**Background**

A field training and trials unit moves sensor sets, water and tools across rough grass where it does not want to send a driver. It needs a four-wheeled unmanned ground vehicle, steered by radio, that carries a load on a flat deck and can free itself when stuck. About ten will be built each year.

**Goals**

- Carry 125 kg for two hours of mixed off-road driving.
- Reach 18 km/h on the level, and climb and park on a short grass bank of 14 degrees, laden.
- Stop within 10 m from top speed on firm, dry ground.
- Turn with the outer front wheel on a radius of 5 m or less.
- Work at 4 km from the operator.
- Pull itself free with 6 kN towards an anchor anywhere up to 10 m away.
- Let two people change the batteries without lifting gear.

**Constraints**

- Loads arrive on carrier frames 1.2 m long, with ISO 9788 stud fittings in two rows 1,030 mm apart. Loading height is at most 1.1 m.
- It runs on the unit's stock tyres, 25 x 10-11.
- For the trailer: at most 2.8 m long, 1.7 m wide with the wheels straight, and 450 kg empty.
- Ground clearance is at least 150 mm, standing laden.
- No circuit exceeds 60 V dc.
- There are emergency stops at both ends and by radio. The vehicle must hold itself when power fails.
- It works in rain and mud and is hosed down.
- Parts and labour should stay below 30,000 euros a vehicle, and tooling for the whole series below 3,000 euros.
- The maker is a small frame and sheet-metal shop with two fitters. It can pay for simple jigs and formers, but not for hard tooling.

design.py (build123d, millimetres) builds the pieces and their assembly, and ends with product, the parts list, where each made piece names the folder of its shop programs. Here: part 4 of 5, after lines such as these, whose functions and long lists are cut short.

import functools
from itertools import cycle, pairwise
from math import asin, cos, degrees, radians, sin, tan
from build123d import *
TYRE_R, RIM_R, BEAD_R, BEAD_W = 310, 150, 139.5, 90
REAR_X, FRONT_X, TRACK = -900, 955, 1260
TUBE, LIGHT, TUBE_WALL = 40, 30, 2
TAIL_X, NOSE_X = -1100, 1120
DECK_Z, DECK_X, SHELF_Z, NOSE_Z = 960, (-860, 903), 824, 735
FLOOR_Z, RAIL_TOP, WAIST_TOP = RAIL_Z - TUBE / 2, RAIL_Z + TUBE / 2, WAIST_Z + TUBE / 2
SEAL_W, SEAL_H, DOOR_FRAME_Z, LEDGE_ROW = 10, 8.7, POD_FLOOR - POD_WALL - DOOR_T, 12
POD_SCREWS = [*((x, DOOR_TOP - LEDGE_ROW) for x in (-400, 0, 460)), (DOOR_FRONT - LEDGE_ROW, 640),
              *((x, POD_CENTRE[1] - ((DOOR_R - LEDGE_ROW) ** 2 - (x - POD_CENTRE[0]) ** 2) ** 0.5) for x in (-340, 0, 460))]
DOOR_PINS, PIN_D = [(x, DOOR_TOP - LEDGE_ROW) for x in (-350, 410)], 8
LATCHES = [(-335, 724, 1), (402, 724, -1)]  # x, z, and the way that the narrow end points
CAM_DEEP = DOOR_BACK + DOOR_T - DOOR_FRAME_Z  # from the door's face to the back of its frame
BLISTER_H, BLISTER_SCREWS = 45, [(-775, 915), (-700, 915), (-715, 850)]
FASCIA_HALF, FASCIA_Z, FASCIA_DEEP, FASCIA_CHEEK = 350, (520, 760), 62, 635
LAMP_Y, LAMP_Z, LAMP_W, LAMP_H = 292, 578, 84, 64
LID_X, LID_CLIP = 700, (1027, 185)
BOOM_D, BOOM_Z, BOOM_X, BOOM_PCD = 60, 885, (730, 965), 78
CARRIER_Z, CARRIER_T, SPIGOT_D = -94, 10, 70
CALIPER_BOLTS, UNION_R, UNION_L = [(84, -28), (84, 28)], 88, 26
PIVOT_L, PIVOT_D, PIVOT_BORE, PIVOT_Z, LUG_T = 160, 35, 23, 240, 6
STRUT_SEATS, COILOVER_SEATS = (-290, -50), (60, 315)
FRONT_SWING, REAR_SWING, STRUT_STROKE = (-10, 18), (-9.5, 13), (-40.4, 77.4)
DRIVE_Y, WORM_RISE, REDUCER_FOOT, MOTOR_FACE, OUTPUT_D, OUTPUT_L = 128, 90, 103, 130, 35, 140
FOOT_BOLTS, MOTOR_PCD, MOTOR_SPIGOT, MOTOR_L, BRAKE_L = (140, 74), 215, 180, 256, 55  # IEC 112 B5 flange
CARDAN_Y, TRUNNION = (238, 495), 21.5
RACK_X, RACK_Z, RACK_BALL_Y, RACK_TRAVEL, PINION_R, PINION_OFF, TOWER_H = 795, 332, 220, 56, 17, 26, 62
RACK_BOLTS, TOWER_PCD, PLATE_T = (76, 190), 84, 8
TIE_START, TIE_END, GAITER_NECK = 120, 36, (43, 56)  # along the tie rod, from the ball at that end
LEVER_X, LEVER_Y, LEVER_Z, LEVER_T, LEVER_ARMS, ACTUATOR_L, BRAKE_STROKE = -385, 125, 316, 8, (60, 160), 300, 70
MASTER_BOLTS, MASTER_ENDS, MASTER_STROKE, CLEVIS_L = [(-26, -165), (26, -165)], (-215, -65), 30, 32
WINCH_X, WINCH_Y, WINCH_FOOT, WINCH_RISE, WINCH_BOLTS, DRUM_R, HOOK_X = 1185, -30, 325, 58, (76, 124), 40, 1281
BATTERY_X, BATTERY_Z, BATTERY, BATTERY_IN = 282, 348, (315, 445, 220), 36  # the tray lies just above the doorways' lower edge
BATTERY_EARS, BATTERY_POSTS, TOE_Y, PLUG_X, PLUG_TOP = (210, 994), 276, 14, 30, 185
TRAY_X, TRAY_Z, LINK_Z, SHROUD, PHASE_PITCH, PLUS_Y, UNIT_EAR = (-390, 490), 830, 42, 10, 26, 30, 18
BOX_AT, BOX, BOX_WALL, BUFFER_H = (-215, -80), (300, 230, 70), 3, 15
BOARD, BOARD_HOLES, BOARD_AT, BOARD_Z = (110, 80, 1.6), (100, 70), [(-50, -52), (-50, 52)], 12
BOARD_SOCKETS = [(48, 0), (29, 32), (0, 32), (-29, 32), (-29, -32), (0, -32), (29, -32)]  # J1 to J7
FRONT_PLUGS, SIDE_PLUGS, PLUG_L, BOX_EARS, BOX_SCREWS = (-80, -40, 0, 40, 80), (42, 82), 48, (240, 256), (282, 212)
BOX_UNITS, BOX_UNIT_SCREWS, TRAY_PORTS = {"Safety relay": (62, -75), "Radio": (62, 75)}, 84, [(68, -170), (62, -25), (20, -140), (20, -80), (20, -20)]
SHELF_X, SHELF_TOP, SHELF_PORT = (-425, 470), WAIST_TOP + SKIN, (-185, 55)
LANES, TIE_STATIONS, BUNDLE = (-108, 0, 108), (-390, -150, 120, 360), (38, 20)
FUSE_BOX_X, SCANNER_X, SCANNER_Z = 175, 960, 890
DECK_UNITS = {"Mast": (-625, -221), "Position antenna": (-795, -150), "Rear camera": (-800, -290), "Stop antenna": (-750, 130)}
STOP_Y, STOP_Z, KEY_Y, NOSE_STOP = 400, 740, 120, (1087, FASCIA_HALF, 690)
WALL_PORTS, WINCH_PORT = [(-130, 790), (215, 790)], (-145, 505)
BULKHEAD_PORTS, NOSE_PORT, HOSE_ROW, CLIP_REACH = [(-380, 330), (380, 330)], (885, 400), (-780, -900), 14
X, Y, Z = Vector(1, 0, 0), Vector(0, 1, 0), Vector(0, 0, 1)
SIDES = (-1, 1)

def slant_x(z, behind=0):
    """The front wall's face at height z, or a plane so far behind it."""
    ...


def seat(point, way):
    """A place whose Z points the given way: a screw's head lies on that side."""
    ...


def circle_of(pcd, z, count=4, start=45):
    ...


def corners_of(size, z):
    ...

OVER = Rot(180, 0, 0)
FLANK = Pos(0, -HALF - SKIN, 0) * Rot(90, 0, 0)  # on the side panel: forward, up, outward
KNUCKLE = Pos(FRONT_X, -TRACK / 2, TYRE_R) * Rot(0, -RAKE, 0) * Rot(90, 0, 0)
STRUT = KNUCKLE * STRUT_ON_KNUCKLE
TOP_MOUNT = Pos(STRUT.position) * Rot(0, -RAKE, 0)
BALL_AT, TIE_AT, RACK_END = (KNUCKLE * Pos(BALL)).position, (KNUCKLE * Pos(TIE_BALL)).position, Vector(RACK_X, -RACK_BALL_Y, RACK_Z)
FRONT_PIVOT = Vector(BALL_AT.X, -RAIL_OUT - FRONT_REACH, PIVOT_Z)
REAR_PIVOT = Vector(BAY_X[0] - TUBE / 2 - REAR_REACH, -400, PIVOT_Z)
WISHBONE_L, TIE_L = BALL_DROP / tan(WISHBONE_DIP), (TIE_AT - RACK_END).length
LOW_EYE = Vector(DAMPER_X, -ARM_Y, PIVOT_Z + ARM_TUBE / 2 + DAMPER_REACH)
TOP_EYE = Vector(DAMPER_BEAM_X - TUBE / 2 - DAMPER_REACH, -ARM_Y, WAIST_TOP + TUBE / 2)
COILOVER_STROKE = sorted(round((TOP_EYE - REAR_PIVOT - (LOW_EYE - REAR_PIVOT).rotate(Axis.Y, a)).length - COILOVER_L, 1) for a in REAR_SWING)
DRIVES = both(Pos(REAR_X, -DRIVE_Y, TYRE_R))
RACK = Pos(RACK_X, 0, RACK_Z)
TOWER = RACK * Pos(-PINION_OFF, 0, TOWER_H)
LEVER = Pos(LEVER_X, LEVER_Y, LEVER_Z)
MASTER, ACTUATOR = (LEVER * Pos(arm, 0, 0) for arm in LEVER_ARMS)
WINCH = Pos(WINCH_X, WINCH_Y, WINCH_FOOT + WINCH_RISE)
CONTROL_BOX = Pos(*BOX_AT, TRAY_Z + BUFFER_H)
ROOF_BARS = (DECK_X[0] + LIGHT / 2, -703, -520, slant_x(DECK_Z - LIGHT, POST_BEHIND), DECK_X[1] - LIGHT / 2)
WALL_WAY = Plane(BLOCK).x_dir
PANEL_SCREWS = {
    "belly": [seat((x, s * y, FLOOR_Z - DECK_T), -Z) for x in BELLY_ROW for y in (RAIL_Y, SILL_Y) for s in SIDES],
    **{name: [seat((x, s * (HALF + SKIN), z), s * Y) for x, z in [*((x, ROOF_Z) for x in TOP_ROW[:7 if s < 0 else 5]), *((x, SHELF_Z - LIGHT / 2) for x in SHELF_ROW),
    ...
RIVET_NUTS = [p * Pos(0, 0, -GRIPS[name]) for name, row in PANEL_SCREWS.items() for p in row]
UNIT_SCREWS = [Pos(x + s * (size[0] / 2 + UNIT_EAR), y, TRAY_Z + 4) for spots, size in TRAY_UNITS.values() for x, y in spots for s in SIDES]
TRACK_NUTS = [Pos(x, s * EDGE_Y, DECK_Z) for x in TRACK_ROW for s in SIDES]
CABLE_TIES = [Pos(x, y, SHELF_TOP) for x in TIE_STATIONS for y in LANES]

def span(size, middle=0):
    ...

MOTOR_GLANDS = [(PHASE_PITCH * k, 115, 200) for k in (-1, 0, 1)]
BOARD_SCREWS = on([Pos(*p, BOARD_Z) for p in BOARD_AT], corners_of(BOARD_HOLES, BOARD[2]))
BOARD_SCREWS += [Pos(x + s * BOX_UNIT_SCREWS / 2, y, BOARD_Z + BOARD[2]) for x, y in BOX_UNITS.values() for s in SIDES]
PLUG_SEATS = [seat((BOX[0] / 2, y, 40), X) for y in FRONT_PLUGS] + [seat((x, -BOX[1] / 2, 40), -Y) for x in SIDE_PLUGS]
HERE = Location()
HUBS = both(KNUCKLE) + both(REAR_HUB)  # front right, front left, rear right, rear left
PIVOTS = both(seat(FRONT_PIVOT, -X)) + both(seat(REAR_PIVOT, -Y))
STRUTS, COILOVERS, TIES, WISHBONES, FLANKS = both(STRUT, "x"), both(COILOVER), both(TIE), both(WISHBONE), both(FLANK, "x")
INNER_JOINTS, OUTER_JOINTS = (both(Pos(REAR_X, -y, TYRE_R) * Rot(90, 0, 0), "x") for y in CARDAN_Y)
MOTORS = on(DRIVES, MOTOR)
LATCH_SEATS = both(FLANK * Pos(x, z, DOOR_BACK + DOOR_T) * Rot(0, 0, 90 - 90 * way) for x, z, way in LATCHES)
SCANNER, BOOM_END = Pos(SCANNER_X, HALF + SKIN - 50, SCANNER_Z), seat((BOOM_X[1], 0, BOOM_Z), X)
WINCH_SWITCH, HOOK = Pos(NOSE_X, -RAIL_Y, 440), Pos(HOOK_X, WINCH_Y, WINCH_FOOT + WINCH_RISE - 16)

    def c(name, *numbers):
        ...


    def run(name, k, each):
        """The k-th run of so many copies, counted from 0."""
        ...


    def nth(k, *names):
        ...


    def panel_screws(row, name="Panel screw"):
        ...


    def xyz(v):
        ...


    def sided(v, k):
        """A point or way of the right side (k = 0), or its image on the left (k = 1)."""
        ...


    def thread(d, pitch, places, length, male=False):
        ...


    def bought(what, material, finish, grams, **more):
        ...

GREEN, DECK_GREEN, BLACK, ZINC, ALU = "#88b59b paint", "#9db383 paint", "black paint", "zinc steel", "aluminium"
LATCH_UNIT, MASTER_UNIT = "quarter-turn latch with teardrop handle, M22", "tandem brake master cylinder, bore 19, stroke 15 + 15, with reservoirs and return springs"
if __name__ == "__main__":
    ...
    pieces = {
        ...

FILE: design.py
        "Key switch": bought("key switch 60 V 5 A, off, on and sprung reset, M22, IP67", "PA6", "black plastic", 60, threads=thread(22, 1.5, [HERE], 16, True)),
        "Stop button": bought("sealed one-piece mushroom emergency stop switch, M22, IP67, 2 NC", "PA6", "#d8281c plastic", 55, threads=thread(22, 1.5, [HERE], 16, True)),

        "Latch housing": bought(LATCH_UNIT, "PA6-GF30", "black plastic", 40, threads=thread(22, 1.5, [HERE], CAM_DEEP - 0.2, True)),
        "Latch handle": bought(LATCH_UNIT, "zinc", "black plastic", 110, threads=thread(4, 0.7, [Pos(0, 0, -CAM_DEEP - 2.8) * OVER], 11)),
        "Latch cam": bought("pressed latch cam 30 long, square 8, with ramps", "steel", ZINC, 25),
        "Cam screw": bought("serrated flange screw M4 x 8", "stainless steel", "stainless steel", 2, threads=thread(4, 0.7, [HERE], 8, True)),
        "Panel nut": bought("panel nut M22 x 1.5", "PA6", "black plastic", 2, threads=thread(22, 1.5, [Pos(0, 0, 4)], 4)),
        "Door seal": bought("soft self-adhesive EPDM foam strip 10 x 9, 5 kPa", "foam", "black rubber", 25),
        "Tube plug": bought("ribbed tube plug 40 x 40", "LDPE", "black plastic", 7), "Rail plug": bought("ribbed tube plug 30 x 30", "LDPE", "black plastic", 4),
        **{name: bought(f"ribbed tube plug {size}", "LDPE", "black plastic", grams) for name, size, grams in (("Beam plug", "120 x 60", 26), ("Arm plug", "50 x 50, wall 3", 11), ("Damper beam plug", "40 x 40, wall 4", 7))},
        "Tray grommet": bought("rubber grommet, hole 32, sheet 3", "rubber EPDM", "black rubber", 6), "Wall grommet": bought("rubber grommet, hole 32, sheet 2", "rubber EPDM", "black rubber", 6),
        "Panel rivet": bought("blind rivet 4 x 8, dome, aluminium, grip 3 to 5", "aluminium", GREEN, 0.7, set=True),
        **{name: bought("knurled blind rivet nut M6, countersunk head, grip 1.5 to 4", "steel", ZINC, 3.6, set=True, threads=thread(6, 1, [Pos(0, 0, -wall - 2)], 7)) for name, wall in (("Rivet nut", TUBE_WALL), ("Arm rivet nut", 3))},
        "Panel screw": bought("flanged button head screw ISO 7380-2 M6 x 20, with locking patch", "steel", GREEN, 6.5, threads=thread(6, 1, [HERE], 20, True)),

        **{name: {"bought": size} for size, *names in (
            ("ISO4762 M3x8", "Board screw"), ("ISO4762 M4x12", "Lid screw"), ("ISO4017 M8x16", "Disc screw, thread lock"), ("ISO4762 M8x20", "Foot screw, thread lock", "Battery bolt"), ("ISO4762 M8x60", "Bridge bolt"),
            ("ISO4017 M10x20", "Carrier screw, thread lock"), ("ISO4762 M10x20", "Reducer screw, thread lock"), ("ISO4017 M10x25", "Caliper screw, thread lock"),
            ("ISO7380 M5x12", "Lamp screw"), ("ISO7380 M5x16", "Scanner screw", "Surround screw"), ("ISO10642 M6x20", "Track screw, thread lock"), ("ISO7380 M6x10", "Mount screw"), ("ISO7380 M6x12", "Unit screw"), ("ISO7380 M6x16", "Top mount screw"),
            ("ISO4017 M6x16", "Gearmotor bolt, thread lock"), ("ISO4017 M6x40", "Camera bolt"), ("ISO4017 M8x45", "Guard bolt"), ("ISO4017 M10x35", "Strut bolt"), ("ISO4017 M10x50", "Damper bolt"),
            ("ISO4017 M12x45", "Motor bolt"), ("ISO4017 M12x60", "Guard foot bolt"), ("ISO4017 M12x200", "Pivot bolt"), ("ISO4017 M16x100", "Stub bolt"),
            ("ISO7040 M5", "Surround nut"), ("ISO7040 M6", "Mount nut"), ("ISO7040 M8", "Bridge nut"), ("ISO7040 M10", "Strut nut", "Damper nut"), ("ISO7040 M12", "Pivot nut", "Top nut", "Motor nut"), ("ISO7040 M16", "Hub nut"),
            ("ISO4035 M12x1.25", "Tie rod jam nut"), ("ISO4035 M16", "Deck nut"), ("ISO7089 M16", "Hub washer"), ("CLINCH M6", "Clinch nut"), ("TAPPING 4.2x13", "Blister screw")) for name in names},
        "Camera spacer": bought("aluminium spacer 6.4 x 14 x 26", "aluminium", ALU, 8),
        "Surround spacer": bought("hexagon spacer M5 x 20, male and female, 13 across flats", "aluminium", ALU, 8, threads=thread(5, 0.8, [HERE], 10, True) + thread(5, 0.8, [Pos(0, 0, DOOR_FRAME_Z)], 12)),
        "Surround limiter": bought("headed compression limiter 5.3 x 7.5 x 3, head 15", "steel", ZINC, 1.7), "Deck washer": bought("wide washer DIN 9021 17 x 50 x 3", "steel", ZINC, 41),
        "Stub washer": bought("heavy washer DIN 7349 17 x 40 x 6", "steel", ZINC, 48),
    }
    for name, threads in {
        "Rack plate": thread(8, 1.25, corners_of(RACK_BOLTS, PLATE_T), PLATE_T),
        "Tie rod": thread(12, 1.25, [seat((TIE_START, 0, 0), -X), seat((TIE_L - TIE_END, 0, 0), X)], 24),
    }.items():
        pieces[name]["threads"] = threads

    SIDE = ("right", "left")
    CORNER = [f"{end} {side}" for end in ("front", "rear") for side in SIDE]
    SUSPENSION = [f"{corner} suspension" for corner in CORNER]
    CARRIER_SCREW, CALIPER_SCREW, FOOT_SCREW = "Carrier screw, thread lock", "Caliper screw, thread lock", "Foot screw, thread lock"
    bodies, joins, joints, loops, couples, stops, springs = {"frame": c("Main rail")}, [], [], [], [], [], []

    def join(kind, one, others):
        joins.extend([one, other, kind] for other in others)

    def joint(name, kind, parent, body, copies, at, axis, limits=None, **more):
        bodies[body] = copies
        joints.append({"name": name, "type": kind, "on": parent, "moves": body, "at": xyz(at), "axis": xyz(Vector(axis).normalized()), **({"range": limits} if limits else {}), **more})

    def carrier(w):
        return nth(w, "Carrier plate", "Bearing housing", "Hub bearing outer ring", "Bearing circlip", "Caliper") + run(CARRIER_SCREW, w, 4) + run(CALIPER_SCREW, w, 2)

    def wheel(w):
        return nth(w, "Hub", "Hub bearing inner ring", "Brake disc", "Hub washer", "Hub nut", "Hub cap", "Rim") + [n for name in ("Wheel stud", "Wheel nut", "Disc screw, thread lock") for n in run(name, w, 4)]

    # ---- Steering, service brake and winch
    # The gearmotor turns the pinion, and this drives the rack; drive and couple are stated from the rack
    joint("steering", "slide", "frame", "rack", c("Rack bar") + c("Inner joint stud", 1, 2), RACK.position, -Y, [-RACK_TRAVEL, RACK_TRAVEL])
    joint("steering pinion", "hinge", "frame", "pinion", nth(0, "Rack pinion", "Steering gearmotor output"), TOWER.position, Z)
    couples.append({"follows": "steering pinion", "drive": "steering", "ratio": -degrees(1 / PINION_R), "between": ["Rack pinion-1", "Rack bar-1"], "unit": True})
    stops += [{"joint": "steering", "at": s * RACK_TRAVEL, "between": ["Rack bar-1", "Rack housing-1"]} for s in SIDES]
    joint("brake lever", "hinge", "frame", "brake lever", c("Brake lever"), LEVER.position, -Z)
    joint("actuator swing", "hinge", "frame", "brake actuator", c("Brake actuator"), ACTUATOR.position - Y * ACTUATOR_L, Z)
    joint("brake", "slide", "brake actuator", "actuator rod", ["Brake actuator rod-1", "Clevis pin-2", "E-clip-4"], ACTUATOR.position, -Y, [0, BRAKE_STROKE])
    joint("master piston", "slide", "frame", "master piston", ["Master piston-1", "Clevis pin-1", "E-clip-3"], MASTER.position, -Y, [0, MASTER_STROKE])
    loops += [{"between": ["actuator rod", "brake lever"], "at": xyz(ACTUATOR.position), "axis": xyz(Z)},
              {"between": ["brake lever", "master piston"], "at": xyz(MASTER.position), "axis": xyz(Z), "type": "slot", "along": xyz(X)}]
    stops += [{"joint": "brake", "at": at, "between": ["Brake actuator rod-1", "Brake actuator-1"]} for at in (0, BRAKE_STROKE)]
    joint("winch", "hinge", "frame", "winch drum", c("Winch drum"), WINCH.position, -Y)  # some 55 turns; the rope is taken at its outer layer
    joint("winch rope", "cord", "frame", "hook", nth(0, "Winch hook", "Pull strap"), HOOK.position + Z * 3, -Z, [0, 12000])
    couples.append({"follows": "winch rope", "drive": "winch", "ratio": radians(DRUM_R), "drum": "Winch drum-1"})

    for k, side in enumerate(SIDE):
        n, out = k + 1, SIDES[k] * Y
        arm, knuckle, piston, tie, trailing = (f"{side} {name}" for name in ("wishbone", "knuckle", "strut rod", "tie rod", "trailing arm"))

        # ---- MacPherson front corner
        # "load": on all four corners the spring holds the arm against the vehicle's weight
        # The ball joints state no range; rack and dampers end their travel
        joint(f"front {side} suspension", "hinge", "frame", arm, nth(k, "Pivot tube", "Wishbone apex", "Ball joint circlip", "Ball joint socket") + run("Pivot bush", k, 2) + run("Wishbone leg", k, 2),
              sided(FRONT_PIVOT, k), SIDES[k] * X, list(FRONT_SWING), holds_by="load")
        joint(f"{side} steering pivot", "ball", arm, knuckle, carrier(k) + c(f"Steering arm {side}") + nth(k, "Knuckle ear", "Strut web", "Strut body", "Ball joint stud", "Outer joint stud")
              + c("Ball stud nut", n, n + 2) + run("Strut bolt", k, 2) + run("Strut nut", k, 2), sided(BALL_AT, k), sided(STRUT.position - BALL_AT, k))
        joint(f"{side} strut", "slide", knuckle, piston, nth(k, "Strut rod", "Bump stop", "Spring cap", "Top mount ball", "Top nut"), STRUTS[k].position, -Plane(STRUTS[k]).z_dir, list(STRUT_STROKE))
        joint(f"{side} tie rod", "ball", "rack", tie, nth(k, "Tie rod", "Inner joint socket", "Outer joint socket") + run("Tie rod jam nut", k, 2), sided(RACK_END, k), sided(TIE_AT - RACK_END, k))
        joint(f"front {side} wheel", "hinge", knuckle, f"front {side} wheel", wheel(k) + nth(k, "Front tyre", "Stub bolt", "Stub washer"), HUBS[k].position, Y)
        loops += [{"between": [piston, "frame"], "at": xyz(STRUTS[k].position), "axis": xyz(Z), "type": "ball"}, {"between": [tie, knuckle], "at": xyz(sided(TIE_AT, k)), "axis": xyz(Z), "type": "ball"}]
        stops += [{"joint": f"front {side} suspension", "at": at, "between": nth(k, "Strut rod", "Strut body")} for at in FRONT_SWING]
        springs.append({"copy": f"Front spring-{n}", **{end: [body, xyz((STRUTS[k] * Pos(0, 0, z)).position)] for end, body, z in zip(("from", "to"), (knuckle, piston), STRUT_SEATS)}})

        # ---- Trailing arm and coil-over
        # The damper's eyes turn on bushes whose sleeves the bolts clamp; they are drawn as plain eyes
        joint(f"rear {side} suspension", "hinge", "frame", trailing, carrier(k + 2) + nth(k, "Trailing arm", "Arm stub", "Arm gusset") + c("Pivot tube", n + 2) + run("Pivot bush", k + 2, 2)
              + run("Damper lug", 2 * k + 1, 2) + nth(2 * k + 1, "Damper bolt", "Damper nut") + run("Hose clip", k, 2) + panel_screws(f"hose {side}") + run("Arm rivet nut", k, 2) + run("Arm plug", k, 2),
              sided(REAR_PIVOT, k), Y, list(REAR_SWING), holds_by="load")
        joint(f"{side} damper eye", "hinge", trailing, f"{side} damper", nth(k, "Damper body", "Preload nut"), sided(LOW_EYE, k), Y)
        joint(f"{side} damper", "slide", f"{side} damper", f"{side} damper rod", nth(k, "Damper rod", "Rear bump stop"), sided(LOW_EYE, k), TOP_EYE - LOW_EYE, COILOVER_STROKE)
        loops.append({"between": [f"{side} damper rod", "frame"], "at": xyz(sided(TOP_EYE, k)), "axis": xyz(Y)})
        stops += [{"joint": f"rear {side} suspension", "at": at, "between": nth(k, "Damper rod", "Damper body")} for at in REAR_SWING]
        springs.append({"copy": f"Rear spring-{n}", **{end: [body, xyz((COILOVERS[k] * Pos(0, 0, z)).position)] for end, body, z in zip(("from", "to"), (f"{side} damper", f"{side} damper rod"), COILOVER_SEATS)}})

        # ---- Motor, reducer, half-shaft, wheel
        inner, outer = INNER_JOINTS[k].position, OUTER_JOINTS[k].position
        joint(f"rear {side} wheel", "hinge", trailing, f"rear {side} wheel", wheel(k + 2) + nth(k, "Rear tyre", "Outer yoke"), HUBS[k + 2].position, Y, after=dict.fromkeys(SUSPENSION[2:], 0))
        joint(f"{side} reducer output", "hinge", "frame", f"{side} reducer output", nth(k, "Reducer output", "Inner yoke", "Shaft circlip", "Output key"), DRIVES[k].position, Y)
        joint(f"{side} motor rotor", "hinge", "frame", f"{side} motor rotor", nth(k, "Traction motor rotor", "Reducer worm", "Motor key"), MOTORS[k].position, X)
        joint(f"{side} inner cross", "hinge", f"{side} reducer output", f"{side} inner cross", c("Joint cross", n), inner, X)
        joint(f"{side} shaft tilt", "hinge", f"{side} inner cross", f"{side} shaft sleeve", c("Half-shaft sleeve", n), inner, Z)
        joint(f"{side} shaft slip", "slide", f"{side} shaft sleeve", f"{side} shaft slider", c("Half-shaft slider", n), (inner + outer) / 2, out, [-2, 18])
        joint(f"{side} outer cross", "hinge", f"{side} shaft slider", f"{side} outer cross", c("Joint cross", n + 2), outer, Z)
        loops += [{"between": [f"{side} outer cross", f"rear {side} wheel"], "at": xyz(outer + X * s * TRUNNION), "axis": xyz(X)} for s in SIDES]
        couples.append({"follows": f"{side} motor rotor", "drive": f"{side} reducer output", "ratio": 7.5, "between": nth(k, "Reducer worm", "Reducer output"), "unit": True})

        # ---- Door: it hangs on two pins, and comes off when both cams are turned up
        latches = [f"{side} {end} latch" for end in ("rear", "front")]
        joint(f"{side} door", "slide", "frame", f"{side} door", nth(k, "Door", "Door rail") + [m for name in ("Door upright", "Door pin", "Latch housing", "Panel nut") for m in run(name, k, 2)],
              sided((FLANK * Pos(*DOOR_PINS[1], DOOR_FRAME_Z)).position, k), out, [0, 200], comes_out=True, after=dict.fromkeys(latches, 90), holds_by=[f"Latch cam-{2 * k + 1}", f"Door frame-{n}"])
        stops.append({"joint": f"{side} door", "at": 0, "between": nth(k, "Door", "Door seal")})
        for j, latch in enumerate(latches, 2 * k):
            joint(latch, "hinge", f"{side} door", latch, nth(j, "Latch handle", "Latch cam", "Cam screw"), LATCH_SEATS[j].position, Y * LATCHES[j % 2][2], [0, 90], holds_by=[f"Latch cam-{j + 1}", f"Door frame-{n}"])

        # ---- MIG welds
        outriggers, (front_post, rear_post) = run("Outrigger", k, 3), run("Bay post", k, 2)
        join("weld", rear_post, outriggers[::2])
        join("weld", f"Main rail-{n}", [*c("Rail tie", 2, 3, 4), *outriggers[:2], *nth(k, "Tail post"), front_post, *run("Wishbone lug", k, 2), *run("Battery post", 2 * k, 2), *nth(0, "Bumper beam", "Drive cradle", "Rack plate", "Brake plate")])
        join("weld", "Battery tray-1", run("Battery post", k, 4) + run("Battery nut", k, 2))
        join("weld", f"Waist rail-{n}", [*c("Rail tie", 6, 7), outriggers[2], *nth(k, "Tail post", "Nose post"), front_post, "Damper beam-1"])
        join("weld", f"Tail post-{n}", c("Rail tie", 1, 5) + c("Roof bar", 6))
        join("weld", f"Nose post-{n}", ["Bumper beam-1", "Rail tie-8", "Winch beam-1"])
        join("weld", f"Sill-{n}", outriggers[:2] + c("Door post", n) + run("Battery post", 2 * k + 1, 2))
        join("weld", f"Door post-{n}", outriggers[2:] + nth(k, "Top rail", "Shelf rail"))
        join("weld", f"Top rail-{n}", run("Roof bar", 0, 5) + ["Bay bar-1", f"Short post-{n}"])
        join("weld", f"Shelf rail-{n}", ["Roof bar-6", f"Short post-{n}"])
        join("weld", f"Slant post-{n}", [outriggers[1], "Roof bar-4", *run("Post sleeve", k, 2)])
        join("weld", f"Waist rail-{n}", run("Rail sleeve", k, 2))
        join("weld", "Bumper beam-1", nth(k, "Bumper sleeve"))
        join("weld", outriggers[0], run("Arm lug", k, 2))
        join("weld", "Damper beam-1", run("Damper lug", 2 * k, 2))
        join("weld", f"Boom hanger-{n}", ["Boom tube-1", f"Roof bar-{n + 3}"])
        join("weld", f"Brake post-{n}", c("Brake plate"))
        join("weld", f"Bridge beam-{n}", c("Bridge foot", 1, 2) + c("Strut hoop", 1, 2))
        join("weld", f"Guard tube {side}-1", nth(k, "Guard block", "Guard plug"))
        join("weld", f"Pivot tube-{n}", run("Wishbone leg", k, 2))
        join("weld", f"Wishbone apex-{n}", run("Wishbone leg", k, 2))
        join("weld", f"Carrier plate-{n}", nth(k, "Knuckle ear", "Strut web"))
        join("weld", f"Steering arm {side}-1", nth(k, "Carrier plate", "Strut web"))
        join("weld", f"Trailing arm-{n}", [f"Pivot tube-{n + 2}", *nth(k, "Arm stub", "Arm gusset"), *run("Damper lug", 2 * k + 1, 2)])
        join("weld", f"Arm gusset-{n}", c("Pivot tube", n + 2))
        join("weld", f"Arm stub-{n}", c("Carrier plate", n + 2))

        # ---- TIG stitch and plug welds
        join("weld", f"Door-{n}", nth(k, "Door rail") + run("Door upright", k, 2) + run("Door pin", k, 2))
        join("weld", f"Door rail-{n}", run("Door upright", k, 2))

        # ---- Pressed, stuck, tied and crimped
        for plug, tube in zip(run("Tube plug", k, 5) + nth(k, "Rail plug") + run("Arm plug", k, 2) + nth(k, "Damper beam plug"),
                              ["Bumper beam-1", *nth(k, "Nose post", "Sill", "Sill", "Tail post", "Top rail", "Trailing arm", "Trailing arm"), "Damper beam-1"]):
            join("press", plug, [tube])
        join("press", "Rack housing-1", nth(k, "Rack gaiter"))  # stretched on under its band
        join("press", f"Wishbone apex-{n}", nth(k, "Ball joint socket"))
        join("press", f"Knuckle ear-{n}", nth(k, "Ball joint stud"))  # each taper is drawn tight by its nut
        join("press", f"Steering arm {side}-1", nth(k, "Outer joint stud"))
        join("glue", f"Door seal-{n}", c(f"Door surround {side}"))
    join("weld", "Boom tube-1", c("Boom flange"))
    join("weld", "Battery tray-1", c("Battery keeper"))
    join("glue", "Nose lid-1", c("Lead clip"))
    join("press", "Winch beam-1", c("Beam plug", 1, 2))
    join("press", "Electronics tray-1", run("Clinch nut", 0, len(UNIT_SCREWS)))
    for tie in run("Cable tie", 0, len(CABLE_TIES)):
        join("tie", tie, c("Cable shelf"))
    NUT_TUBES = {
        "belly": c("Main rail", 1, 2) + c("Sill", 1, 2), "scanner": c("Top rail", 2), "wall": c("Slant post", 2, 1), "bulkhead": c("Door post", 1, 2), "fascia": c("Nose post", 1, 2),
        "tail": c("Roof bar", 1, 1, 6, 6) + c("Tail post", 1, 2, 1, 2), "deck": sorted(2 * run("Roof bar", 0, 5)), "strip": c("Top rail", 1, 2), "skid": c("Main rail", 1, 2),
        "nose plate": c("Nose post", 1, 2), "shelf": c("Waist rail", 1, 2), "fuse box": c("Top rail", 2), "winch switch": c("Nose post")}
    for k, side in enumerate(SIDE):
        lower = nth(k, "Shelf rail", "Shelf rail", "Sill", "Sill", "Door post", "Door post")
        NUT_TUBES |= {side: nth(k, "Top rail") * (len(PANEL_SCREWS[side]) - len(lower)) + lower, f"nose {side}": nth(k, "Waist rail", "Waist rail", "Nose post", "Nose post"),
                      f"tray {side}": nth(k, "Waist rail")}
        joins += [[nut, f"Trailing arm-{k + 1}", "crimp"] for nut in run("Arm rivet nut", k, 2)]
    joins += [[nut, tube, "crimp"] for row, tubes in NUT_TUBES.items() for nut, tube in zip(panel_screws(row, "Rivet nut"), cycle(tubes))]
    track_nuts = run("Rivet nut", 0, len(RIVET_NUTS[:-4] + TRACK_NUTS))[-len(TRACK_NUTS):]
    joins += [[nut, tube, "crimp"] for nut, tube in zip(track_nuts, cycle(c("Top rail", 1, 2)))]
    for w, tyre in enumerate(c("Front tyre", 1, 2) + c("Rear tyre", 1, 2)):
        join("press", f"Pivot tube-{w + 1}", run("Pivot bush", w, 2))
        join("press", f"Hub-{w + 1}", run("Wheel stud", w, 4) + nth(w, "Hub cap", "Hub bearing inner ring"))
        join("press", f"Bearing housing-{w + 1}", nth(w, "Hub bearing outer ring"))
        join("press", f"Rim-{w + 1}", [tyre])  # the beads are levered over the lip and seated by air

    # ---- Order of assembly
    def put(copies, way=None, travel=60):
        return {"put": [copies] if isinstance(copies, str) else copies, **({"from": xyz(Vector(way).normalized()), "travel": travel} if way else {})}

    def lead(copies, *moves):
        """Straight moves, from the place outward."""
        return {**put(copies), "path": [xyz(m) for m in moves]}

    def aside(name, *steps):
        return {"group": name, "steps": list(steps)}

    def screw_down(row):
        return put(panel_screws(row), Plane(PANEL_SCREWS[row][0]).z_dir, 25)

    def set_nuts(row):
        return put(panel_screws(row, "Rivet nut"), Plane(PANEL_SCREWS[row][0]).z_dir, 25)

    def pivot_fittings(w):
        way = Plane(PIVOTS[w]).z_dir
        return [put(c("Pivot bush", 2 * w + 1), way), put(c("Pivot bush", 2 * w + 2), -way), put(nth(w, "Pivot sleeve"), way, 200)]

    def wheel_end(w):
        """Bearing, hub, disc and caliper, onto the carrier plate."""
        out, fore = Plane(HUBS[w]).z_dir, Plane(HUBS[w]).x_dir
        return [aside(f"{CORNER[w]} hub", put(nth(w, "Hub")), put(run("Wheel stud", w, 4), -out), put(nth(w, "Brake disc"), -out, 80), put(run("Disc screw, thread lock", w, 4), -out)),
                aside(f"{CORNER[w]} hub unit", put(nth(w, "Bearing housing")), put(nth(w, "Hub bearing outer ring", "Hub bearing inner ring"), -out), put(nth(w, "Bearing circlip"), -out), put(f"@{CORNER[w]} hub", out)),
                put(f"@{CORNER[w]} hub unit", out, 150), put(run(CARRIER_SCREW, w, 4), -out, 25), put(nth(w, "Caliper"), fore), put(run(CALIPER_SCREW, w, 2), -out, 30)]

    def hub_nut(w):
        return [put(nth(w, name), Plane(HUBS[w]).z_dir) for name in ("Hub washer", "Hub nut", "Hub cap")]

    PLUG_WAYS = [Plane(p).z_dir for p in PLUG_SEATS]

    # The weldments are coated, and waxed inside, before any nut, plug or bush goes in.
    # The harness is made on the bench, tied to its shelf before the electronics tray goes over it, and plugged in last.
    order = [
        put("Main rail-1"), put(c("Rail tie", 2, 3, 4) + c("Drive cradle"), Y), put("Main rail-2", Y), put(c("Tail post", 1, 2), -X), put(c("Rail tie", 1, 5), -X), put("Bumper beam-1", X),
        put(c("Outrigger", 1, 2, 4, 5), Z), put(c("Sill", 1, 2), Z), put(run("Wishbone lug", 0, 4) + run("Arm lug", 0, 4), Z, 80),
        aside("battery tray", put("Battery tray-1"), put("Battery keeper-1", Z), put(run("Battery post", 0, 8), -Z), put(run("Battery nut", 0, 4), -Z, 90)),
        put(["@battery tray", *nth(0, "Rack plate", "Brake plate")], Z), put(c("Brake post", 1, 2), Z), put(run("Bay post", 0, 4) + c("Nose post", 1, 2) + c("Door post", 1, 2), Z),
        put(c("Waist rail", 1, 2), Z, 220), put(c("Rail tie", 6, 7, 8) + c("Damper beam"), Z), put(c("Outrigger", 3, 6), Z, 350), put(c("Damper lug", 1, 2, 5, 6), -X), put("Winch beam-1", X),
        put(c("Roof bar", 6) + c("Slant post", 1, 2), Z), put(c("Shelf rail", 1, 2), Z, 150), put(c("Short post", 1, 2), Z), put(c("Top rail", 1, 2), Z), put(run("Roof bar", 0, 5) + c("Bay bar"), Z),
        put(c("Boom hanger", 1, 2), Z, 130), put("Boom tube-1", X, 250), put("Boom flange-1", X),
        lead(run("Rail sleeve", 0, 4), Z * 170, X * 500), put(run("Post sleeve", 0, 4), WALL_WAY), put(c("Bumper sleeve", 1, 2), -Z),
        *(set_nuts(row) for row in PANEL_SCREWS if not row.startswith("hose")), put(track_nuts, Z, 25)]
    for k, side in enumerate(SIDE):
        out, along, up = SIDES[k] * Y, Plane(WISHBONES[k]).x_dir, Plane(WISHBONES[k]).z_dir
        order += [
            aside(f"{side} trailing arm", put(nth(k, "Trailing arm")), put(nth(k + 2, "Pivot tube"), -out, 80), put(nth(k, "Arm gusset"), -out, 120), put(nth(k, "Arm stub"), out),
                  put(run("Damper lug", 2 * k + 1, 2), Z), put(nth(k + 2, "Carrier plate"), out), *pivot_fittings(k + 2),
                  put(run("Arm rivet nut", k, 2), -out, 25), put(run("Hose clip", k, 2), -out), screw_down(f"hose {side}"), *(put(plug, s * X) for plug, s in zip(run("Arm plug", k, 2), SIDES))),
            aside(f"{side} wishbone", put(nth(k, "Pivot tube")), put(run("Wishbone leg", k, 2), along), put(nth(k, "Wishbone apex"), along), *pivot_fittings(k),
                  lead(nth(k, "Ball joint socket", "Ball joint stud"), up * -30, X * 7, up * -60), put(nth(k, "Ball joint circlip"), up)),
            *wheel_end(k)[:2],
            aside(f"{side} knuckle", put(nth(k, "Carrier plate")), put(nth(k, "Knuckle ear") + c(f"Steering arm {side}"), -out), put(nth(k, "Strut web"), -out, 100), *wheel_end(k)[2:],
                  put(nth(k, "Stub washer"), -out), put(nth(k, "Stub bolt"), -out, 120), *hub_nut(k)),
            aside(f"{side} guard", put(c(f"Guard tube {side}")), put(nth(k, "Guard block"), -X), put(nth(k, "Guard plug"), -Z)),
            aside(f"{side} motor", put(nth(k, "Traction motor stator", "Traction motor rotor", "Parking brake", "Motor encoder")), put(nth(k, "Motor key"), Z, 150),
                  put(nth(k, "Reducer case", "Reducer worm", "Reducer output"), -X, 80), put(run("Motor bolt", k, 4), -X),
                  *(lead(nut, X * 17, (MOTORS[k] * p).position - MOTORS[k].position) for nut, p in zip(run("Motor nut", k, 4), circle_of(MOTOR_PCD, 0)))),
            aside(f"{side} half-shaft", put(nth(k, "Inner yoke", "Half-shaft sleeve", "Half-shaft slider", "Outer yoke") + c("Joint cross", k + 1, k + 3)), put(nth(k, "Output key"), Z)),
            *(put(plug, way) for plug, way in zip(run("Tube plug", k, 5), (out, Z, -X, X, -Z))), put(nth(k, "Beam plug", "Damper beam plug"), out), put(nth(k, "Rail plug"), X),
            lead(f"@{side} motor", Z * 70, X * -45, out * 600), put(run("Reducer screw, thread lock", k, 4), -Z),
            put(f"@{side} trailing arm", -X, 500), put(nth(k + 2, "Pivot bolt"), out, 220), put(nth(k + 2, "Pivot nut"), -out, 30),
            aside(f"{side} coil-over", put(nth(k, "Damper body", "Damper rod", "Rear bump stop")), put(nth(k, "Rear spring"), LOW_EYE - TOP_EYE, 340), put(nth(k, "Preload nut"), LOW_EYE - TOP_EYE, 80)),
            lead(f"@{side} coil-over", X * -60, Z * 112, out * 300), put(run("Damper bolt", k, 2), out), put(run("Damper nut", k, 2), -out, 30),
            put(f"@{side} half-shaft", out, 520), put(nth(k, "Shaft circlip"), -out, 30), *wheel_end(k + 2), *hub_nut(k + 2)]
    order += [
        aside("steering unit", put(nth(0, "Rack housing", "Rack bar", "Rack pinion")), put(nth(0, "Steering gearmotor", "Steering gearmotor output", "Steering encoder"), Z, 90),
              *(lead(c("Gearmotor bolt, thread lock", *pair), Z * -18, X * way) for pair, way in (((1, 4), 60), ((2, 3), -60)))),
        lead("@steering unit", Z * 10, Y * -800), put(run(FOOT_SCREW, 0, 4), Z),
        aside("brake lever", put("Brake lever-1"), put(nth(0, "Brake actuator", "Brake actuator rod"), -Y), put("Clevis pin-2", Z), put("E-clip-4", -X, 20)),
        put("@brake lever", Z), lead(nth(0, "Master cylinder", "Master piston"), Y * -40, Z * 60), put(c(FOOT_SCREW, 5, 6), Z),
        put("Clevis pin-1", Z), lead(run("E-clip", 0, 3), X * -30, Y * 800),
        lead("Nose plate-1", X * -10, Y * -700), screw_down("nose plate"), put("Wall grommet-8", X, 20),
        lead("Bulkhead-1", X * 10, Y * -1100), screw_down("bulkhead"), put("Front wall-1", X, 800),
        put(c("Wall grommet", 1, 2), WALL_WAY, 20), put(c("Wall grommet", 3, 4), X, 20)]
    for k, side in enumerate(SIDE):
        out, up, along, strut = SIDES[k] * Y, Plane(KNUCKLE).y_dir, Plane(TIES[k]).x_dir, Plane(STRUTS[k]).z_dir
        order += [
            put(nth(k, "Nose side"), out, 400), screw_down(f"nose {side}"), put(nth(k + 4, "Wall grommet"), out, 20),
            put(f"@{side} wishbone", out, 200), put(nth(k, "Pivot bolt"), -X, 210), put(nth(k, "Pivot nut"), X, 30),
            put(nth(k, "Inner joint stud", "Inner joint socket"), out, 100), put(nth(k, "Rack gaiter"), along, 250), put(c("Tie rod jam nut", 2 * k + 1), along), put(nth(k, "Tie rod"), along),
            aside(f"{side} tie rod end", put(nth(k, "Outer joint socket", "Outer joint stud")), put(c("Tie rod jam nut", 2 * k + 2), -along)), put(f"@{side} tie rod end", along),
            lead(f"@{side} knuckle", up * 34, out * 250), lead(c("Ball stud nut", k + 1), up * 21, out * -80, X * 500), lead(c("Ball stud nut", k + 3), up * 21, out * 400),
            aside(f"{side} strut", put(nth(k, "Strut body", "Strut rod", "Bump stop")), put(nth(k, "Front spring"), strut, 350), put(nth(k, "Spring cap"), strut, 100),
                  put(nth(k, "Top mount", "Top mount ball"), strut), put(nth(k, "Top nut"), strut)),
            lead(f"@{side} strut", Plane(STRUTS[k]).y_dir * 45, X * 500),
            *(lead(run(name, k, 2), Plane(STRUTS[k]).x_dir * way, Z * 80, out * 300) for name, way in (("Strut bolt", 75), ("Strut nut", -50)))]
    order += [
        screw_down("wall"), aside("bridge", put("Bridge beam-1"), put(c("Bridge foot", 1, 2), X), put("Bridge beam-2", X), put(c("Strut hoop", 1, 2), Z)),
        lead("@bridge", Z * 125, X * 500), lead(run("Bridge bolt", 0, 4), Z * 170, X * 500),
        *(lead(run("Bridge nut", k, 2), Z * -30, Y * -100 * s, Z * 220, X * 500) for k, s in enumerate(SIDES)), put(run("Top mount screw", 0, 4), Plane(TOP_MOUNT).z_dir, 25),
        aside("cable shelf", put("Cable shelf-1"), put("Wall grommet-7", Z)), lead("@cable shelf", Z * 20, Y * -800), screw_down("shelf"),
        {**put(run("Cable tie", 0, len(CABLE_TIES))), "in_place": "tied"},
        aside("electronics tray", put("Electronics tray-1"), put(run("Clinch nut", 0, len(UNIT_SCREWS)), -Z), put(run("Rubber mount", 0, 4), Z), put(run("Mount nut", 0, 4), -Z, 25)),
        lead("@electronics tray", Z * 70, Y * -800), screw_down("tray right"), screw_down("tray left"), put(run("Tray grommet", 0, len(TRAY_PORTS)), Z, 20),
        put(c("Traction controller", 1, 2) + nth(0, "Main fuse", "Converter", "Steering driver"), Z, 200),
        lead("Isolator-1", Z * 5, Y * -600), lead(nth(0, "Branch fuses", "Contactor"), Z * 5, Y * 600), put(run("Unit screw", 0, len(UNIT_SCREWS)), Z, 25),
        aside("control box", put("Control box-1"),
              *(step for j, way in enumerate(PLUG_WAYS) for step in (put(nth(j, "Panel socket"), way), lead(nth(j, "Panel socket nut"), way * -15, Z * 60))),
              put(nth(0, "Drive board", "Sensor board", "Safety relay", "Radio"), Z, 80), put(run("Board screw", 0, len(BOARD_SCREWS)), Z, 80), put("Control box lid-1", Z), put(run("Lid screw", 0, 4), Z)),
        put("@control box", Z, 200), put(run("Mount screw", 0, 4), Z, 100), *(put(nth(j, "Harness plug"), way, 20) for j, way in enumerate(PLUG_WAYS)),
        lead("Fuse box-1", Z * -40, Y * 150), screw_down("fuse box"),
        put("Belly plate-1", -Z), screw_down("belly"), put("Skid plate-1", -Z), screw_down("skid"),
        put("Tail panel-1", -X, 300), screw_down("tail"), put(c("Stop button", 1, 2) + nth(0, "Charging socket", "Key switch"), -X), lead(c("Panel nut", 5, 6, 7, 8), X * 320, Z * 300),
        put(nth(0, "Winch body", "Winch drum", "Winch relay", "Winch fairlead"), Z, 100), put(c(FOOT_SCREW, 7, 8, 9, 10), -Z), put(nth(0, "Winch hook", "Pull strap"), X),
        put(nth(0, "Winch switch", "Winch switch knob", "Winch switch tag"), X, 150), screw_down("winch switch"),
        lead("Nose lid-1", X * 0.5 + Z * 32, X * 500), put(c("Panel rivet", 7, 8), -Y, 20), put(c("Panel rivet", 9, 10), Y, 20), put("Lead clip-1", Z)]
    for k, side in enumerate(SIDE):
        out = SIDES[k] * Y
        order += [
            put(f"@{side} guard", X, 500), put(run("Guard bolt", k, 2), -WALL_WAY), put(nth(k, "Guard foot bolt"), -Z, 80),
            aside(f"{side} surround", put(c(f"Door surround {side}")), put(nth(k, "Door seal") + run("Surround limiter", k, len(POD_SCREWS)), out)),
            aside(f"{side} flank", put(nth(k, "Side panel")), put(c(f"Blister {side}") + run("Surround spacer", k, len(POD_SCREWS)), out),
                  put(run("Blister screw", k, len(BLISTER_SCREWS)) + run("Surround nut", k, len(POD_SCREWS)), -out)),
            put(f"@{side} flank", out, 300), screw_down(side), put(run("Panel rivet", k, 3), out, 20),
            put(nth(k, "Door frame"), out), put(f"@{side} surround", out, 200), put(run("Surround screw", k, len(POD_SCREWS)), out),
            put(nth(k, "Battery"), out, 600), put(c("Battery bolt", k + 1, k + 3), Z),
            aside(f"{side} door", put(nth(k, "Door")), put(nth(k, "Door rail") + run("Door pin", k, 2), -out), put(run("Door upright", k, 2), -out),
                  *(put(nth(j, "Latch housing", "Latch handle"), out) for j in (2 * k, 2 * k + 1)), *(put(run(name, k, 2), -out) for name in ("Panel nut", "Latch cam", "Cam screw"))),
            put(f"@{side} door", out)]  # with its latches open
    order += [
        aside("fascia", put("Fascia-1"), put(c("Headlamp", 1, 2), -X), put(run("Lamp screw", 0, 4), X), put("Stop button-3", Y), put("Panel nut-9", -Y)), put("@fascia", X, 200), screw_down("fascia"),
        *(lead(bolt, X * -45, Y * 20 * (BOOM_END * p).position.Y - Z * 20 + X * 100) for bolt, p in zip(run("Camera bolt", 0, 4), circle_of(BOOM_PCD, 0))),
        put(run("Camera spacer", 0, 4), X), put("Front camera-1", X),
        put("Corner bracket-1", Y), screw_down("scanner"), put(nth(0, "Laser scanner", "Scanner window"), X, 120), put(c("Scanner screw", 1, 2), Y),
        aside("rear deck", put("Rear deck-1"), put(nth(0, "Radio antenna", "Position antenna", "Stop antenna"), Z), put(nth(0, "Rear camera foot", "Rear camera"), Z),
              *(put(run(name, 0, len(DECK_UNITS)), -Z) for name in ("Deck washer", "Deck nut"))),
        put("@rear deck", Z), put(["Front deck-1", *c("Wear strip", 1, 2)], Z), screw_down("deck"), screw_down("strip"), put(c("Lashing strip", 1, 2), Z), put(run("Track screw, thread lock", 0, len(TRACK_NUTS)), Z, 35)]
    for w, tyre in enumerate(c("Front tyre", 1, 2) + c("Rear tyre", 1, 2)):
        out = Plane(HUBS[w]).z_dir
        order += [aside(f"{CORNER[w]} wheel", put(nth(w, "Rim")), put(tyre, out, 260)), put(f"@{CORNER[w]} wheel", out, 200), put(run("Wheel nut", w, 4), out, 140)]

    # ---- Supply rails
    # 48 V, 400 A, insulated from the frame: each battery module gives 200 A through leads of its own (50 mm2), plus to the isolator and minus to a traction controller.
    # Isolator, 400 A fuse, contactor and left controller are linked by 120 mm2, the two controllers by 50 mm2.
    # Branch fuses straight from the isolator, ahead of main fuse and contactor: 30 A to the driver of steering motor and brake actuator (4 mm2), 10 A to the converter (1.5 mm2),
    # 50 A to the charging socket (10 mm2), 5 A to the key switch. Behind the contactor: 40 A to the winch's switch and relay (10 mm2). All return to the block's minus bar.
    # Start: the key starts the converter and feeds both controllers' key inputs, which precharge them. Its reset then closes the contactor,
    # but only if both controllers report ready, the contactor's mirror contact shows it open, and no charging plug is in.
    # 12 V, 20 A, in two-core leads: from the converter through the fuse box to boards, radio, safety relay, headlamps, scanner and cameras.
    # Traction: each controller has three motor cores of 35 mm2 (100 A rated, 200 A peak), a parking brake lead and an encoder lead.
    # The drive board commands both, and reads back their encoder pulses, faults and state of charge.
    # Stop, category 1: three buttons, the radio stop with its own antenna, the scanner's stop field and the drive board's watchdog open the safety relay.
    # At once it takes away both controllers' enable, cuts the winch relay's control line and has the driver apply the four-wheel brake; the steering stays live.
    # The parking brakes close at standstill, and at the latest when its delayed contacts drop the contactor, after 3 s.
    # Service brake: one circuit for each axle, in braided PTFE hose. The cylinder gives 70 bar, and 8 cm3 where pads and hoses take 3.
    # Sensors: steering encoder and brake potentiometer go to the drive board; position, weather, ranger and scanner to the sensor board; video to the radio.
    # Brake hoses and winch rope are drawn as cables; lugs, the units' own plugs and the ties along the frame's tubes are left out
    cables = []
    RED, DARK, ORANGE, GREY = "#c0282c plastic", "black rubber", "#d8641c plastic", "dark grey plastic"

    def cable(d, finish, *corners):
        """A run through corners, bent at 3.5 diameters. A corner lies on the frame, unless a body's name stands before it."""
        owners, spots = zip(*((p[0], Vector(p[1])) if isinstance(p, list) else ("frame", Vector(p)) for p in corners))
        ways = [(b - a).normalized() for a, b in pairwise(spots)]
        through = [(owners[0], spots[0], ways[0])]
        for body, at, a, b in zip(owners[1:], spots[1:], ways, ways[1:]):
            back = 3.5 * d * tan(radians(a.get_angle(b)) / 2) + 0.5
            through += [(body, at - a * back, a), (body, at + b * back, b)]
        cables.append({"d": d, "finish": finish, "through": [[body, xyz(at), xyz(way)] for body, at, way in through + [(owners[-1], spots[-1], ways[-1])]]})

    def drape(d, finish, *points):
        """A loose lead through points on the frame."""
        spots = [Vector(p) for p in points]
        cables.append({"d": d, "finish": finish, "through": [["frame", xyz(at), xyz((b - a).normalized())] for a, at, b in zip(spots[:1] + spots, spots, spots[1:] + spots[-1:])]})

    def socket(board, j, rise, pin=0):
        """Up from a board's socket."""
        foot = (CONTROL_BOX * Pos(*BOARD_AT[board], BOARD_Z + BOARD[2]) * Pos(BOARD_SOCKETS[j - 1])).position + X * 2.5 * pin
        return foot, foot + Z * rise

    def plug(g, across, up):
        """Out through one of the four ways of a connector."""
        way = PLUG_WAYS[g]
        middle = (CONTROL_BOX * PLUG_SEATS[g]).position + (Z.cross(way) * across + Z * up) * 2.5
        return middle - way * (22 if way.X else 17.5), middle + way * (PLUG_L + (9 if way.X else 20 + 3 * up))

    def from_relay(g, across, up):
        """From the safety relay's side, down beside the tray and in through its window."""
        start, corner = plug(len(FRONT_PLUGS) + g, across, up)
        return start, corner, (corner.X, corner.Y, 700 - 3 * up), (corner.X, -100, 700 - 3 * up)

    def port(p, fore, across, level):
        """Down through a grommet of the tray."""
        x, y = TRAY_PORTS[p]
        return (x + fore, y + across, TRAY_Z + 55 + fore / 2), (x + fore, y + across, level)

    def lane(start, end, across, layer):
        """Along the middle bundle on the cable shelf."""
        return [(x, across, SHELF_TOP + 3.7 + 6.5 * layer) for x in (start, end)]

    def to_fuse_box(x, level):
        return (x, 150, level), (x, 478, level), (x, 478, DECK_Z - 100)

    FORE, AFT = (100, 530), (-120, -490)
    WALL_X, MAIN_Z, PLUG_Z, PLUG_Y = slant_x(WALL_PORTS[0][1]), TRAY_Z + LINK_Z, BATTERY_Z + PLUG_TOP, BATTERY_EARS[1] / 2
    UNIT_BACK, UNIT_FRONT = span(BOX_UNIT_SCREWS - 12, BOX_AT[0] + BOX_UNITS["Radio"][0])

    def from_battery(s, plus):
        x = BATTERY_X + s * (PLUG_X if plus else -PLUG_X)
        return (x, s * PLUG_Y, PLUG_Z), (x, s * PLUG_Y, PLUG_Z + (70 if plus else 130))

    cable(14, RED, *from_battery(-1, True), (252, -290, 780), (252, -290, MAIN_Z), (252, -170, MAIN_Z), (195, -170, MAIN_Z))
    cable(14, RED, *from_battery(1, True), (312, 290, 715), (312, 180, 715), (*TRAY_PORTS[0], 715), (*TRAY_PORTS[0], MAIN_Z), (125, -170, MAIN_Z))
    for start, end in (((160, -135), (160, -45)), ((160, 45), (160, 135)), ((195, 170), (300, 170))):
        cable(18, RED, (*start, MAIN_Z), (*end, MAIN_Z))
    cable(14, RED, *((x, y, MAIN_Z) for x, y in ((300, 110), (225, 110), (225, -110), (300, -110))))
    cable(14, DARK, (385, 45, MAIN_Z), (385, -45, MAIN_Z))
    cable(9, RED, (135, -30, 860), (90, -30, 860), (90, 15, 860))  # to the branch fuses
    cable(9, DARK, (310, 85, 848), (98, 85, 848))
    cable(7, RED, (125, 160, 860), (88, 160, 860), (88, 115, 860))
    for s, finish in zip(SIDES, (RED, DARK)):
        cable(14, DARK, *from_battery(s, False), (385, 310 * s, 790), (385, 310 * s, MAIN_Z), (385, 235 * s, MAIN_Z))
        cable(5, finish, (60 + 6 * s, 115, 862), (60 + 6 * s, 150 + 6 * s, 862), (-10, 150 + 6 * s, 862))  # steering and brake driver
        cable(4, finish, (38, 72, 858 + 3 * s), (-174, 72, 858 + 3 * s), (-174, 110, 858 + 3 * s), (-205, 110, 858 + 3 * s))  # converter
        cable(7, finish, (58, 15, 862 - 4 * s), (58, -25 + 4 * s, 862 - 4 * s), (58, -25 + 4 * s, 700),
              *lane(*AFT, 4 * s, 0), (-660, 4 * s, 684), (-760, 4 * s, 684), (-1000, 4 * s, STOP_Z), (TAIL_X + 40, 4 * s, STOP_Z))  # charging
        cable(7, finish, (66, 15, 862 - 4 * s), (66, -25 + 4 * s, 862 - 4 * s), (66, -25 + 4 * s, 725), (200, -30 + 4 * s, 646), *lane(290, FORE[1], -4 + 4 * s, 0),
              *((x, WINCH_PORT[0] + 4 * s, WINCH_PORT[1] - 3) for x in (700, 1100)),
              *([(1144, -160, 455), (1144, -194, 455)] if s < 0 else [(WINCH_X, -152, 506), (WINCH_X, -152, 461)]))  # winch
        cable(5, finish, (-280 + 8 * s, 190, 868), (-280 + 8 * s, 478 - 8 * s, 880), (FUSE_BOX_X - 115, 478 - 8 * s, 880))  # 12 V to the fuse box
    cable(7, RED, (1157, -194, 445), (1157, -165, 445))
    cable(7, DARK, (WINCH_X, -80, 455), (WINCH_X, 110, 455), (WINCH_X, 110, 425))
    cables.append({"d": 5, "finish": "steel", "through": [[body, xyz(at), xyz(way)] for body, at, way in (  # winch rope
        ("frame", WINCH.position + X * DRUM_R, X), ("frame", HOOK.position + Vector(-13, 0, 16), X), ("frame", HOOK.position + Z * 3, -Z), ("hook", HOOK.position, -Z))]})

    MOTOR_Z, UNION_Z, MASTER_X, MASTER_END = TYRE_R + WORM_RISE, CARRIER_Z + CARRIER_T - UNION_L, MASTER.position.X, LEVER_Y + MASTER_ENDS[0]

    for k, (s, side) in enumerate(zip(SIDES, SIDE)):
        for j in (-1, 0, 1):  # motor cores
            gland_x, core_y, level = (MOTORS[k] * Pos(MOTOR_GLANDS[0])).position.X, LANES[2] * s + 12.4 * j, SHELF_TOP + 6.3
            cable(12, ORANGE, *((x, 140 * s + PHASE_PITCH * j, MAIN_Z) for x in (470, 530)), (530, core_y, level), (-520, core_y, level),
                  *((x, DRIVE_Y * s + PHASE_PITCH * j, MOTOR_Z + MOTOR_GLANDS[0][1]) for x in (-520, gland_x)))
        over = SHELF_TOP + 15.3
        cable(5, DARK, (460, 212 * s, 865), (497, 212 * s, 865), (497, 180 * s, over), (400, 116 * s, over), (-410, 116 * s, over), (-455, 185 * s, over), (-500, 185 * s, over), (-509, 185 * s, MOTOR_Z + 49))  # parking brake
        cable(5, GREY, (460, 72 * s, 865), (497, 72 * s, 865), (497, 72 * s, over), (400, 100 * s, over), (-410, 100 * s, over), (-455, 70 * s, over), (-490, 70 * s, over), (-490, 70 * s, 570),
              (-449, DRIVE_Y * s, 510), (-449, DRIVE_Y * s, MOTOR_Z + 29))  # encoder
        cable(4, RED, *from_relay(0, s, 1), (-205, 45 * s, 685), (-290, 45 * s, 652.2), *lane(-350, AFT[1], 15 * s, 1), (-650, 400 * s, 683),
              (-820, 400 * s, 683), (-900, 400 * s, 640), (-1010, s * STOP_Y, STOP_Z), (TAIL_X + 40, s * STOP_Y, STOP_Z))  # stop button
        cable(6, DARK, (MASTER_X + 8 * s, MASTER_END, LEVER_Z), (MASTER_X + 8 * s, MASTER_END - 35, LEVER_Z), (MASTER_X + 25 * s, MASTER_END - 45, 430), (-345, 380 * s, 400), (-390, 380 * s, 330), (-490, 380 * s, 330),
              *([f"{side} trailing arm", (x, y * s, z)] for x, y, z in ((-620, 385, 290), (-740, 419.5, PIVOT_Z + CLIP_REACH), (REAR_X - UNION_R, 419.5, PIVOT_Z + CLIP_REACH),
                                                                         (REAR_X - UNION_R, 475, TYRE_R), (REAR_X - UNION_R, TRACK / 2 + UNION_Z, TYRE_R))))  # rear brake hose
        cable(6, DARK, *((x, MASTER_END + 77 + 8 * s, z) for x, z in ((MASTER_X + 16, LEVER_Z), (-275, LEVER_Z), (-275, 362), (-145, 362), (-145, FLOOR_Z + 3.2), (460, FLOOR_Z + 3.2), (460, 300))),
              (600, 165 * s, 330), *((x, y * s, NOSE_PORT[1]) for x, y in ((680, 180), (NOSE_PORT[0], 180), (NOSE_PORT[0], 280))),
              *([f"{side} knuckle", sided((KNUCKLE * Pos(p)).position, k)] for p in ((-30, 0, -290), (UNION_R, 0, -200), (UNION_R, 0, UNION_Z))))  # front brake hose
        over_lid = [(858, -135, 803), (940, -170, 806)] if s < 0 else [(800, -170, 760), (875, -215, 745), (952, -165, 743), (1015, 100, 750), *((LID_CLIP[0], LID_CLIP[1] + y, 744.5) for y in (-25, 0, 25))]
        for finish, gap in ((RED, 1.6), (DARK, -1.6)):  # headlamp
            drape(3, finish, *((x + gap * (WALL_X < x < NOSE_X - 88), y, z + gap) for x, y, z in (
                (FUSE_BOX_X + 115, 478, 880 + 8 * s), (450, 440, 875 + 8 * s), (590, 200, 800 + 8 * s), (600, -40, 780 + 8 * s), *((WALL_X + x, WALL_PORTS[0][0] + 4 * s, WALL_PORTS[0][1]) for x in (-40, 0, 40)),
                *over_lid, (1020, 255 * s, 745), (1015, 275 * s, 655), (1005, 290 * s, 595), (NOSE_X - 88, LAMP_Y * s, LAMP_Z))))

    cable(4, RED, (UNIT_FRONT, -162.5, 887.5), *plug(0, -1, 1), (30, -162, 905), (100, -110, 905), (100, 160, 905), (138, 160, 910))  # contactor coil and mirror contact
    cable(4, RED, (UNIT_FRONT, -162.5, 882.5), *plug(0, -1, -1), (34, -162.5, 882.5), (100, -80, 892), (310, -80, 892))  # controllers' enable and ready
    cable(4, RED, (UNIT_FRONT, -157.5, 882.5), *plug(0, 1, -1), (38, -152, 874), (38, -10, 874), (16, 108, 868), (-10, 108, 868))  # brake override
    cable(4, GREY, *socket(0, 7, 30, 2), (UNIT_BACK, -164, 889))  # watchdog, and the winch relay's control line to the instant contact and back
    cable(4, GREY, *from_relay(0, -1, -1), (-200, -30, 690), *lane(-280, AFT[1], -8, 1), (-660, -11, 683), (-760, -11, 683), (-1000, 0, STOP_Z + 25), (TAIL_X + 40, 0, STOP_Z + 6.5))  # charging pilot
    cable(4, DARK, *from_relay(0, 1, -1), (-170, 14, 700), *lane(-300, AFT[1], 14, 2), (*DECK_UNITS["Stop antenna"], 860), (*DECK_UNITS["Stop antenna"], DECK_Z - 13))  # radio stop antenna
    cable(4, GREY, *from_relay(1, -1, -1), (-135, 30, 690), (-180, 30, 652.2), *lane(-230, AFT[1], 8, 1), (-660, KEY_Y + 4, 683), (-760, KEY_Y + 4, 683), (-1000, KEY_Y + 4, STOP_Z), (TAIL_X + 40, KEY_Y + 4, STOP_Z))  # reset
    cable(4, RED, (52, 15, 872), (52, -25, 872), (52, -25, 730), (0, -45, 660), *lane(*AFT, -13, 0), (-600, -13, 700), (-700, KEY_Y - 4, 700), (-1000, KEY_Y - 4, STOP_Z), (TAIL_X + 40, KEY_Y - 4, STOP_Z))  # to the key switch and back
    cable(4, RED, (98, 100, 868), (130, 100, 892), (310, 80, 892))  # key to the controllers
    cable(4, GREY, (38, 72, 867), (-174, 72, 867), (-174, 110, 867), (-205, 110, 867))  # key to the converter
    cable(4, RED, *from_relay(1, 1, 1), (40, -60, 660), *lane(*FORE, -8, 1), *((slant_x(WALL_PORTS[1][1]) + x, *WALL_PORTS[1]) for x in (-40, 30)),
          (790, 222, 740), (960, 222, 740), (1010, 246, 740), (NOSE_STOP[0] - 40, 255, 715), (NOSE_STOP[0], 270, NOSE_STOP[2]), (NOSE_STOP[0], FASCIA_HALF - 42, NOSE_STOP[2]))  # front stop button
    cable(4, RED, *from_relay(1, 1, -1), (-60, 30, 690), *lane(*FORE, 6, 1), (600, 6, 700), (600, 440, 915), (SCANNER_X - 50, 450, 915))  # scanner's stop field
    cable(4, GREY, *socket(0, 3, 36), (-197, -116, 895), *plug(1, 1, 1), (70, -72, 892), (310, -72, 892))  # traction command and feedback
    cable(5, GREY, *((x, y, 892) for x, y in ((310, -64), (262, -64), (262, 64), (310, 64))))  # command, enable and key, between the controllers
    cable(4, GREY, *socket(0, 5, 30, -1), (-275, -112, 889), *plug(1, 1, -1), *port(2, 2, 8, 715), *lane(*FORE, -10, 2), *(TOWER.position + Vector(0, -6, z) for z in (206, 106)))  # steering encoder
    cable(4, GREY, *socket(0, 5, 18, 1), (-235, -146, 877), (-193, -124, 877), *plug(1, -1, -1), *port(2, -4, 5, 760), *((SHELF_PORT[0] - 5, SHELF_PORT[1] - 5, z) for z in (720, 600)),
          (-190, -110, 450), ["brake actuator", (-190, -140, LEVER_Z + 21)])  # brake potentiometer
    cable(4, GREY, *socket(0, 7, 48), (-197, -123, 907), *plug(1, -1, 1), *port(2, 7, 1, 695), *lane(*FORE, -15.5, 1),
          *((x, WINCH_PORT[0], WINCH_PORT[1] + 6) for x in (740, 1100)), (1205, -125, 516), (1205, -125, 461))  # winch relay
    cable(4, GREY, *socket(0, 4, 44), (-255, -82, 903), *plug(2, 1, 1), (48, -60, 893), (48, 0, 893), (22, 120, 880), (-10, 120, 880))  # driver command
    for board, s in enumerate(SIDES):
        cable(4, RED, *socket(board, 1, 22), (-160, -80 + 3 * s, 881), *plug(2, s, -1), *port(3, 3 * s, 3 * s, 770), (150 - 6 * s, -80 + 3 * s, 770), *to_fuse_box(150 - 6 * s, 770))  # 12 V
    cable(3, GREY, *socket(0, 6, 52), *socket(1, 6, 52)[::-1])  # link
    cable(3, GREY, *socket(0, 2, 14), (-203, -60, 873), (-203, -15, 873), (UNIT_BACK, -15, 873))  # radio data
    cable(4, GREY, *socket(1, 2, 34), (-197, -42, 893), *plug(3, -1, -1), *port(4, -5, -7, 700), *lane(*AFT, -7, 2), (*DECK_UNITS["Position antenna"], 860), (*DECK_UNITS["Position antenna"], DECK_Z - 13))
    cable(4, GREY, *socket(1, 5, 28), (-255, -40, 887), *plug(3, 1, -1), *port(4, 0, -1, 690), *lane(*AFT, -2, 2), (-795, -145, 850), (-795, -145, DECK_Z - 13))  # weather
    cable(4, GREY, *socket(1, 3, 40), (-197, -48, 899), *plug(3, -1, 1), *port(4, 4, -7, 742), (45, -48, 738), (130, -48, 725), *lane(230, 490, -4, 2), (540, -8, BOOM_Z), (BOOM_X[1] + LUG_T + 26, -8, BOOM_Z))  # ranger
    cable(4, GREY, *socket(1, 4, 46), (-197, -36, 905), *plug(3, 1, 1), *port(4, 8, 0, 720), *lane(*FORE, 12, 2), (570, 12, 700), (570, 440, 905), (SCANNER_X - 50, 450, 905))  # scanner
    cable(4, DARK, (UNIT_FRONT, 2.5, 875), *plug(4, 1, 1), *port(4, 4, 7, 690), *lane(FORE[0], 490, 4, 2), (540, 8, BOOM_Z), (BOOM_X[1] + LUG_T + 26, 8, BOOM_Z))  # front video
    for name, s in zip(("Rear camera", "Mast"), SIDES):
        cable(4, DARK, (UNIT_FRONT, 8 * s, 868), *plug(4, s, -1), *port(4, s - 5, 4 + 3 * s, 715), *lane(*AFT, 6 + 3 * s, 2), (-550, 0, 760 + 20 * s), (*DECK_UNITS[name], 880), (*DECK_UNITS[name], DECK_Z - 13))
    cable(4, RED, (FUSE_BOX_X + 115, 490, 915), (SCANNER_X - 50, 490, 915))  # 12 V to the scanner
    cable(4, RED, (FUSE_BOX_X + 115, 465, 920), (570, 465, 920), (570, 0, 920), (660, 0, BOOM_Z + 10), (BOOM_X[1] + LUG_T + 26, 0, BOOM_Z + 10))  # 12 V to the front camera
    cable(4, GREY, *socket(0, 7, 40, -2), (-260, -85, 899), *plug(2, -1, 1), *port(3, 6, -6, 755), (165, -86, 755), *to_fuse_box(165, 755))  # lamp relay
    cable(4, RED, (UNIT_FRONT, -157.5, 887.5), *plug(0, 1, 1), *port(2, 6, -7, 742), (100, -147, 742), *to_fuse_box(100, 742))  # 12 V to the safety relay
    cable(4, RED, (UNIT_FRONT, -2.5, 875), *plug(4, -1, 1), (28, -2.5, 905), (28, 465, 905), (FUSE_BOX_X - 115, 465, 905))  # 12 V to the radio
    cable(4, RED, (FUSE_BOX_X - 115, 484, 918), (ROOF_BARS[1], 484, 918), (ROOF_BARS[1], -240, 918), (-800, -285, 910), (-800, -285, DECK_Z - 13))  # 12 V to the rear camera
    cable(6, DARK, (-40, 190, 870), (-40, 262, 870), (-40, 262, 690), (-40, 60, 690), *lane(*FORE, 14, 0), *(TOWER.position + Vector(116, 40, z) for z in (154, 85)))  # steering motor
    cable(6, DARK, (-100, 190, 870), (-100, 262, 870), (-100, 262, 690), (-100, 120, 690), *((SHELF_PORT[0] + 3, SHELF_PORT[1] + 3, z) for z in (690, 480)),
          (-185, -70, 420), ["brake actuator", (-185, -70, LEVER_Z + 19)])

    DRIVEN = [f"rear {side} wheel" for side in SIDE]
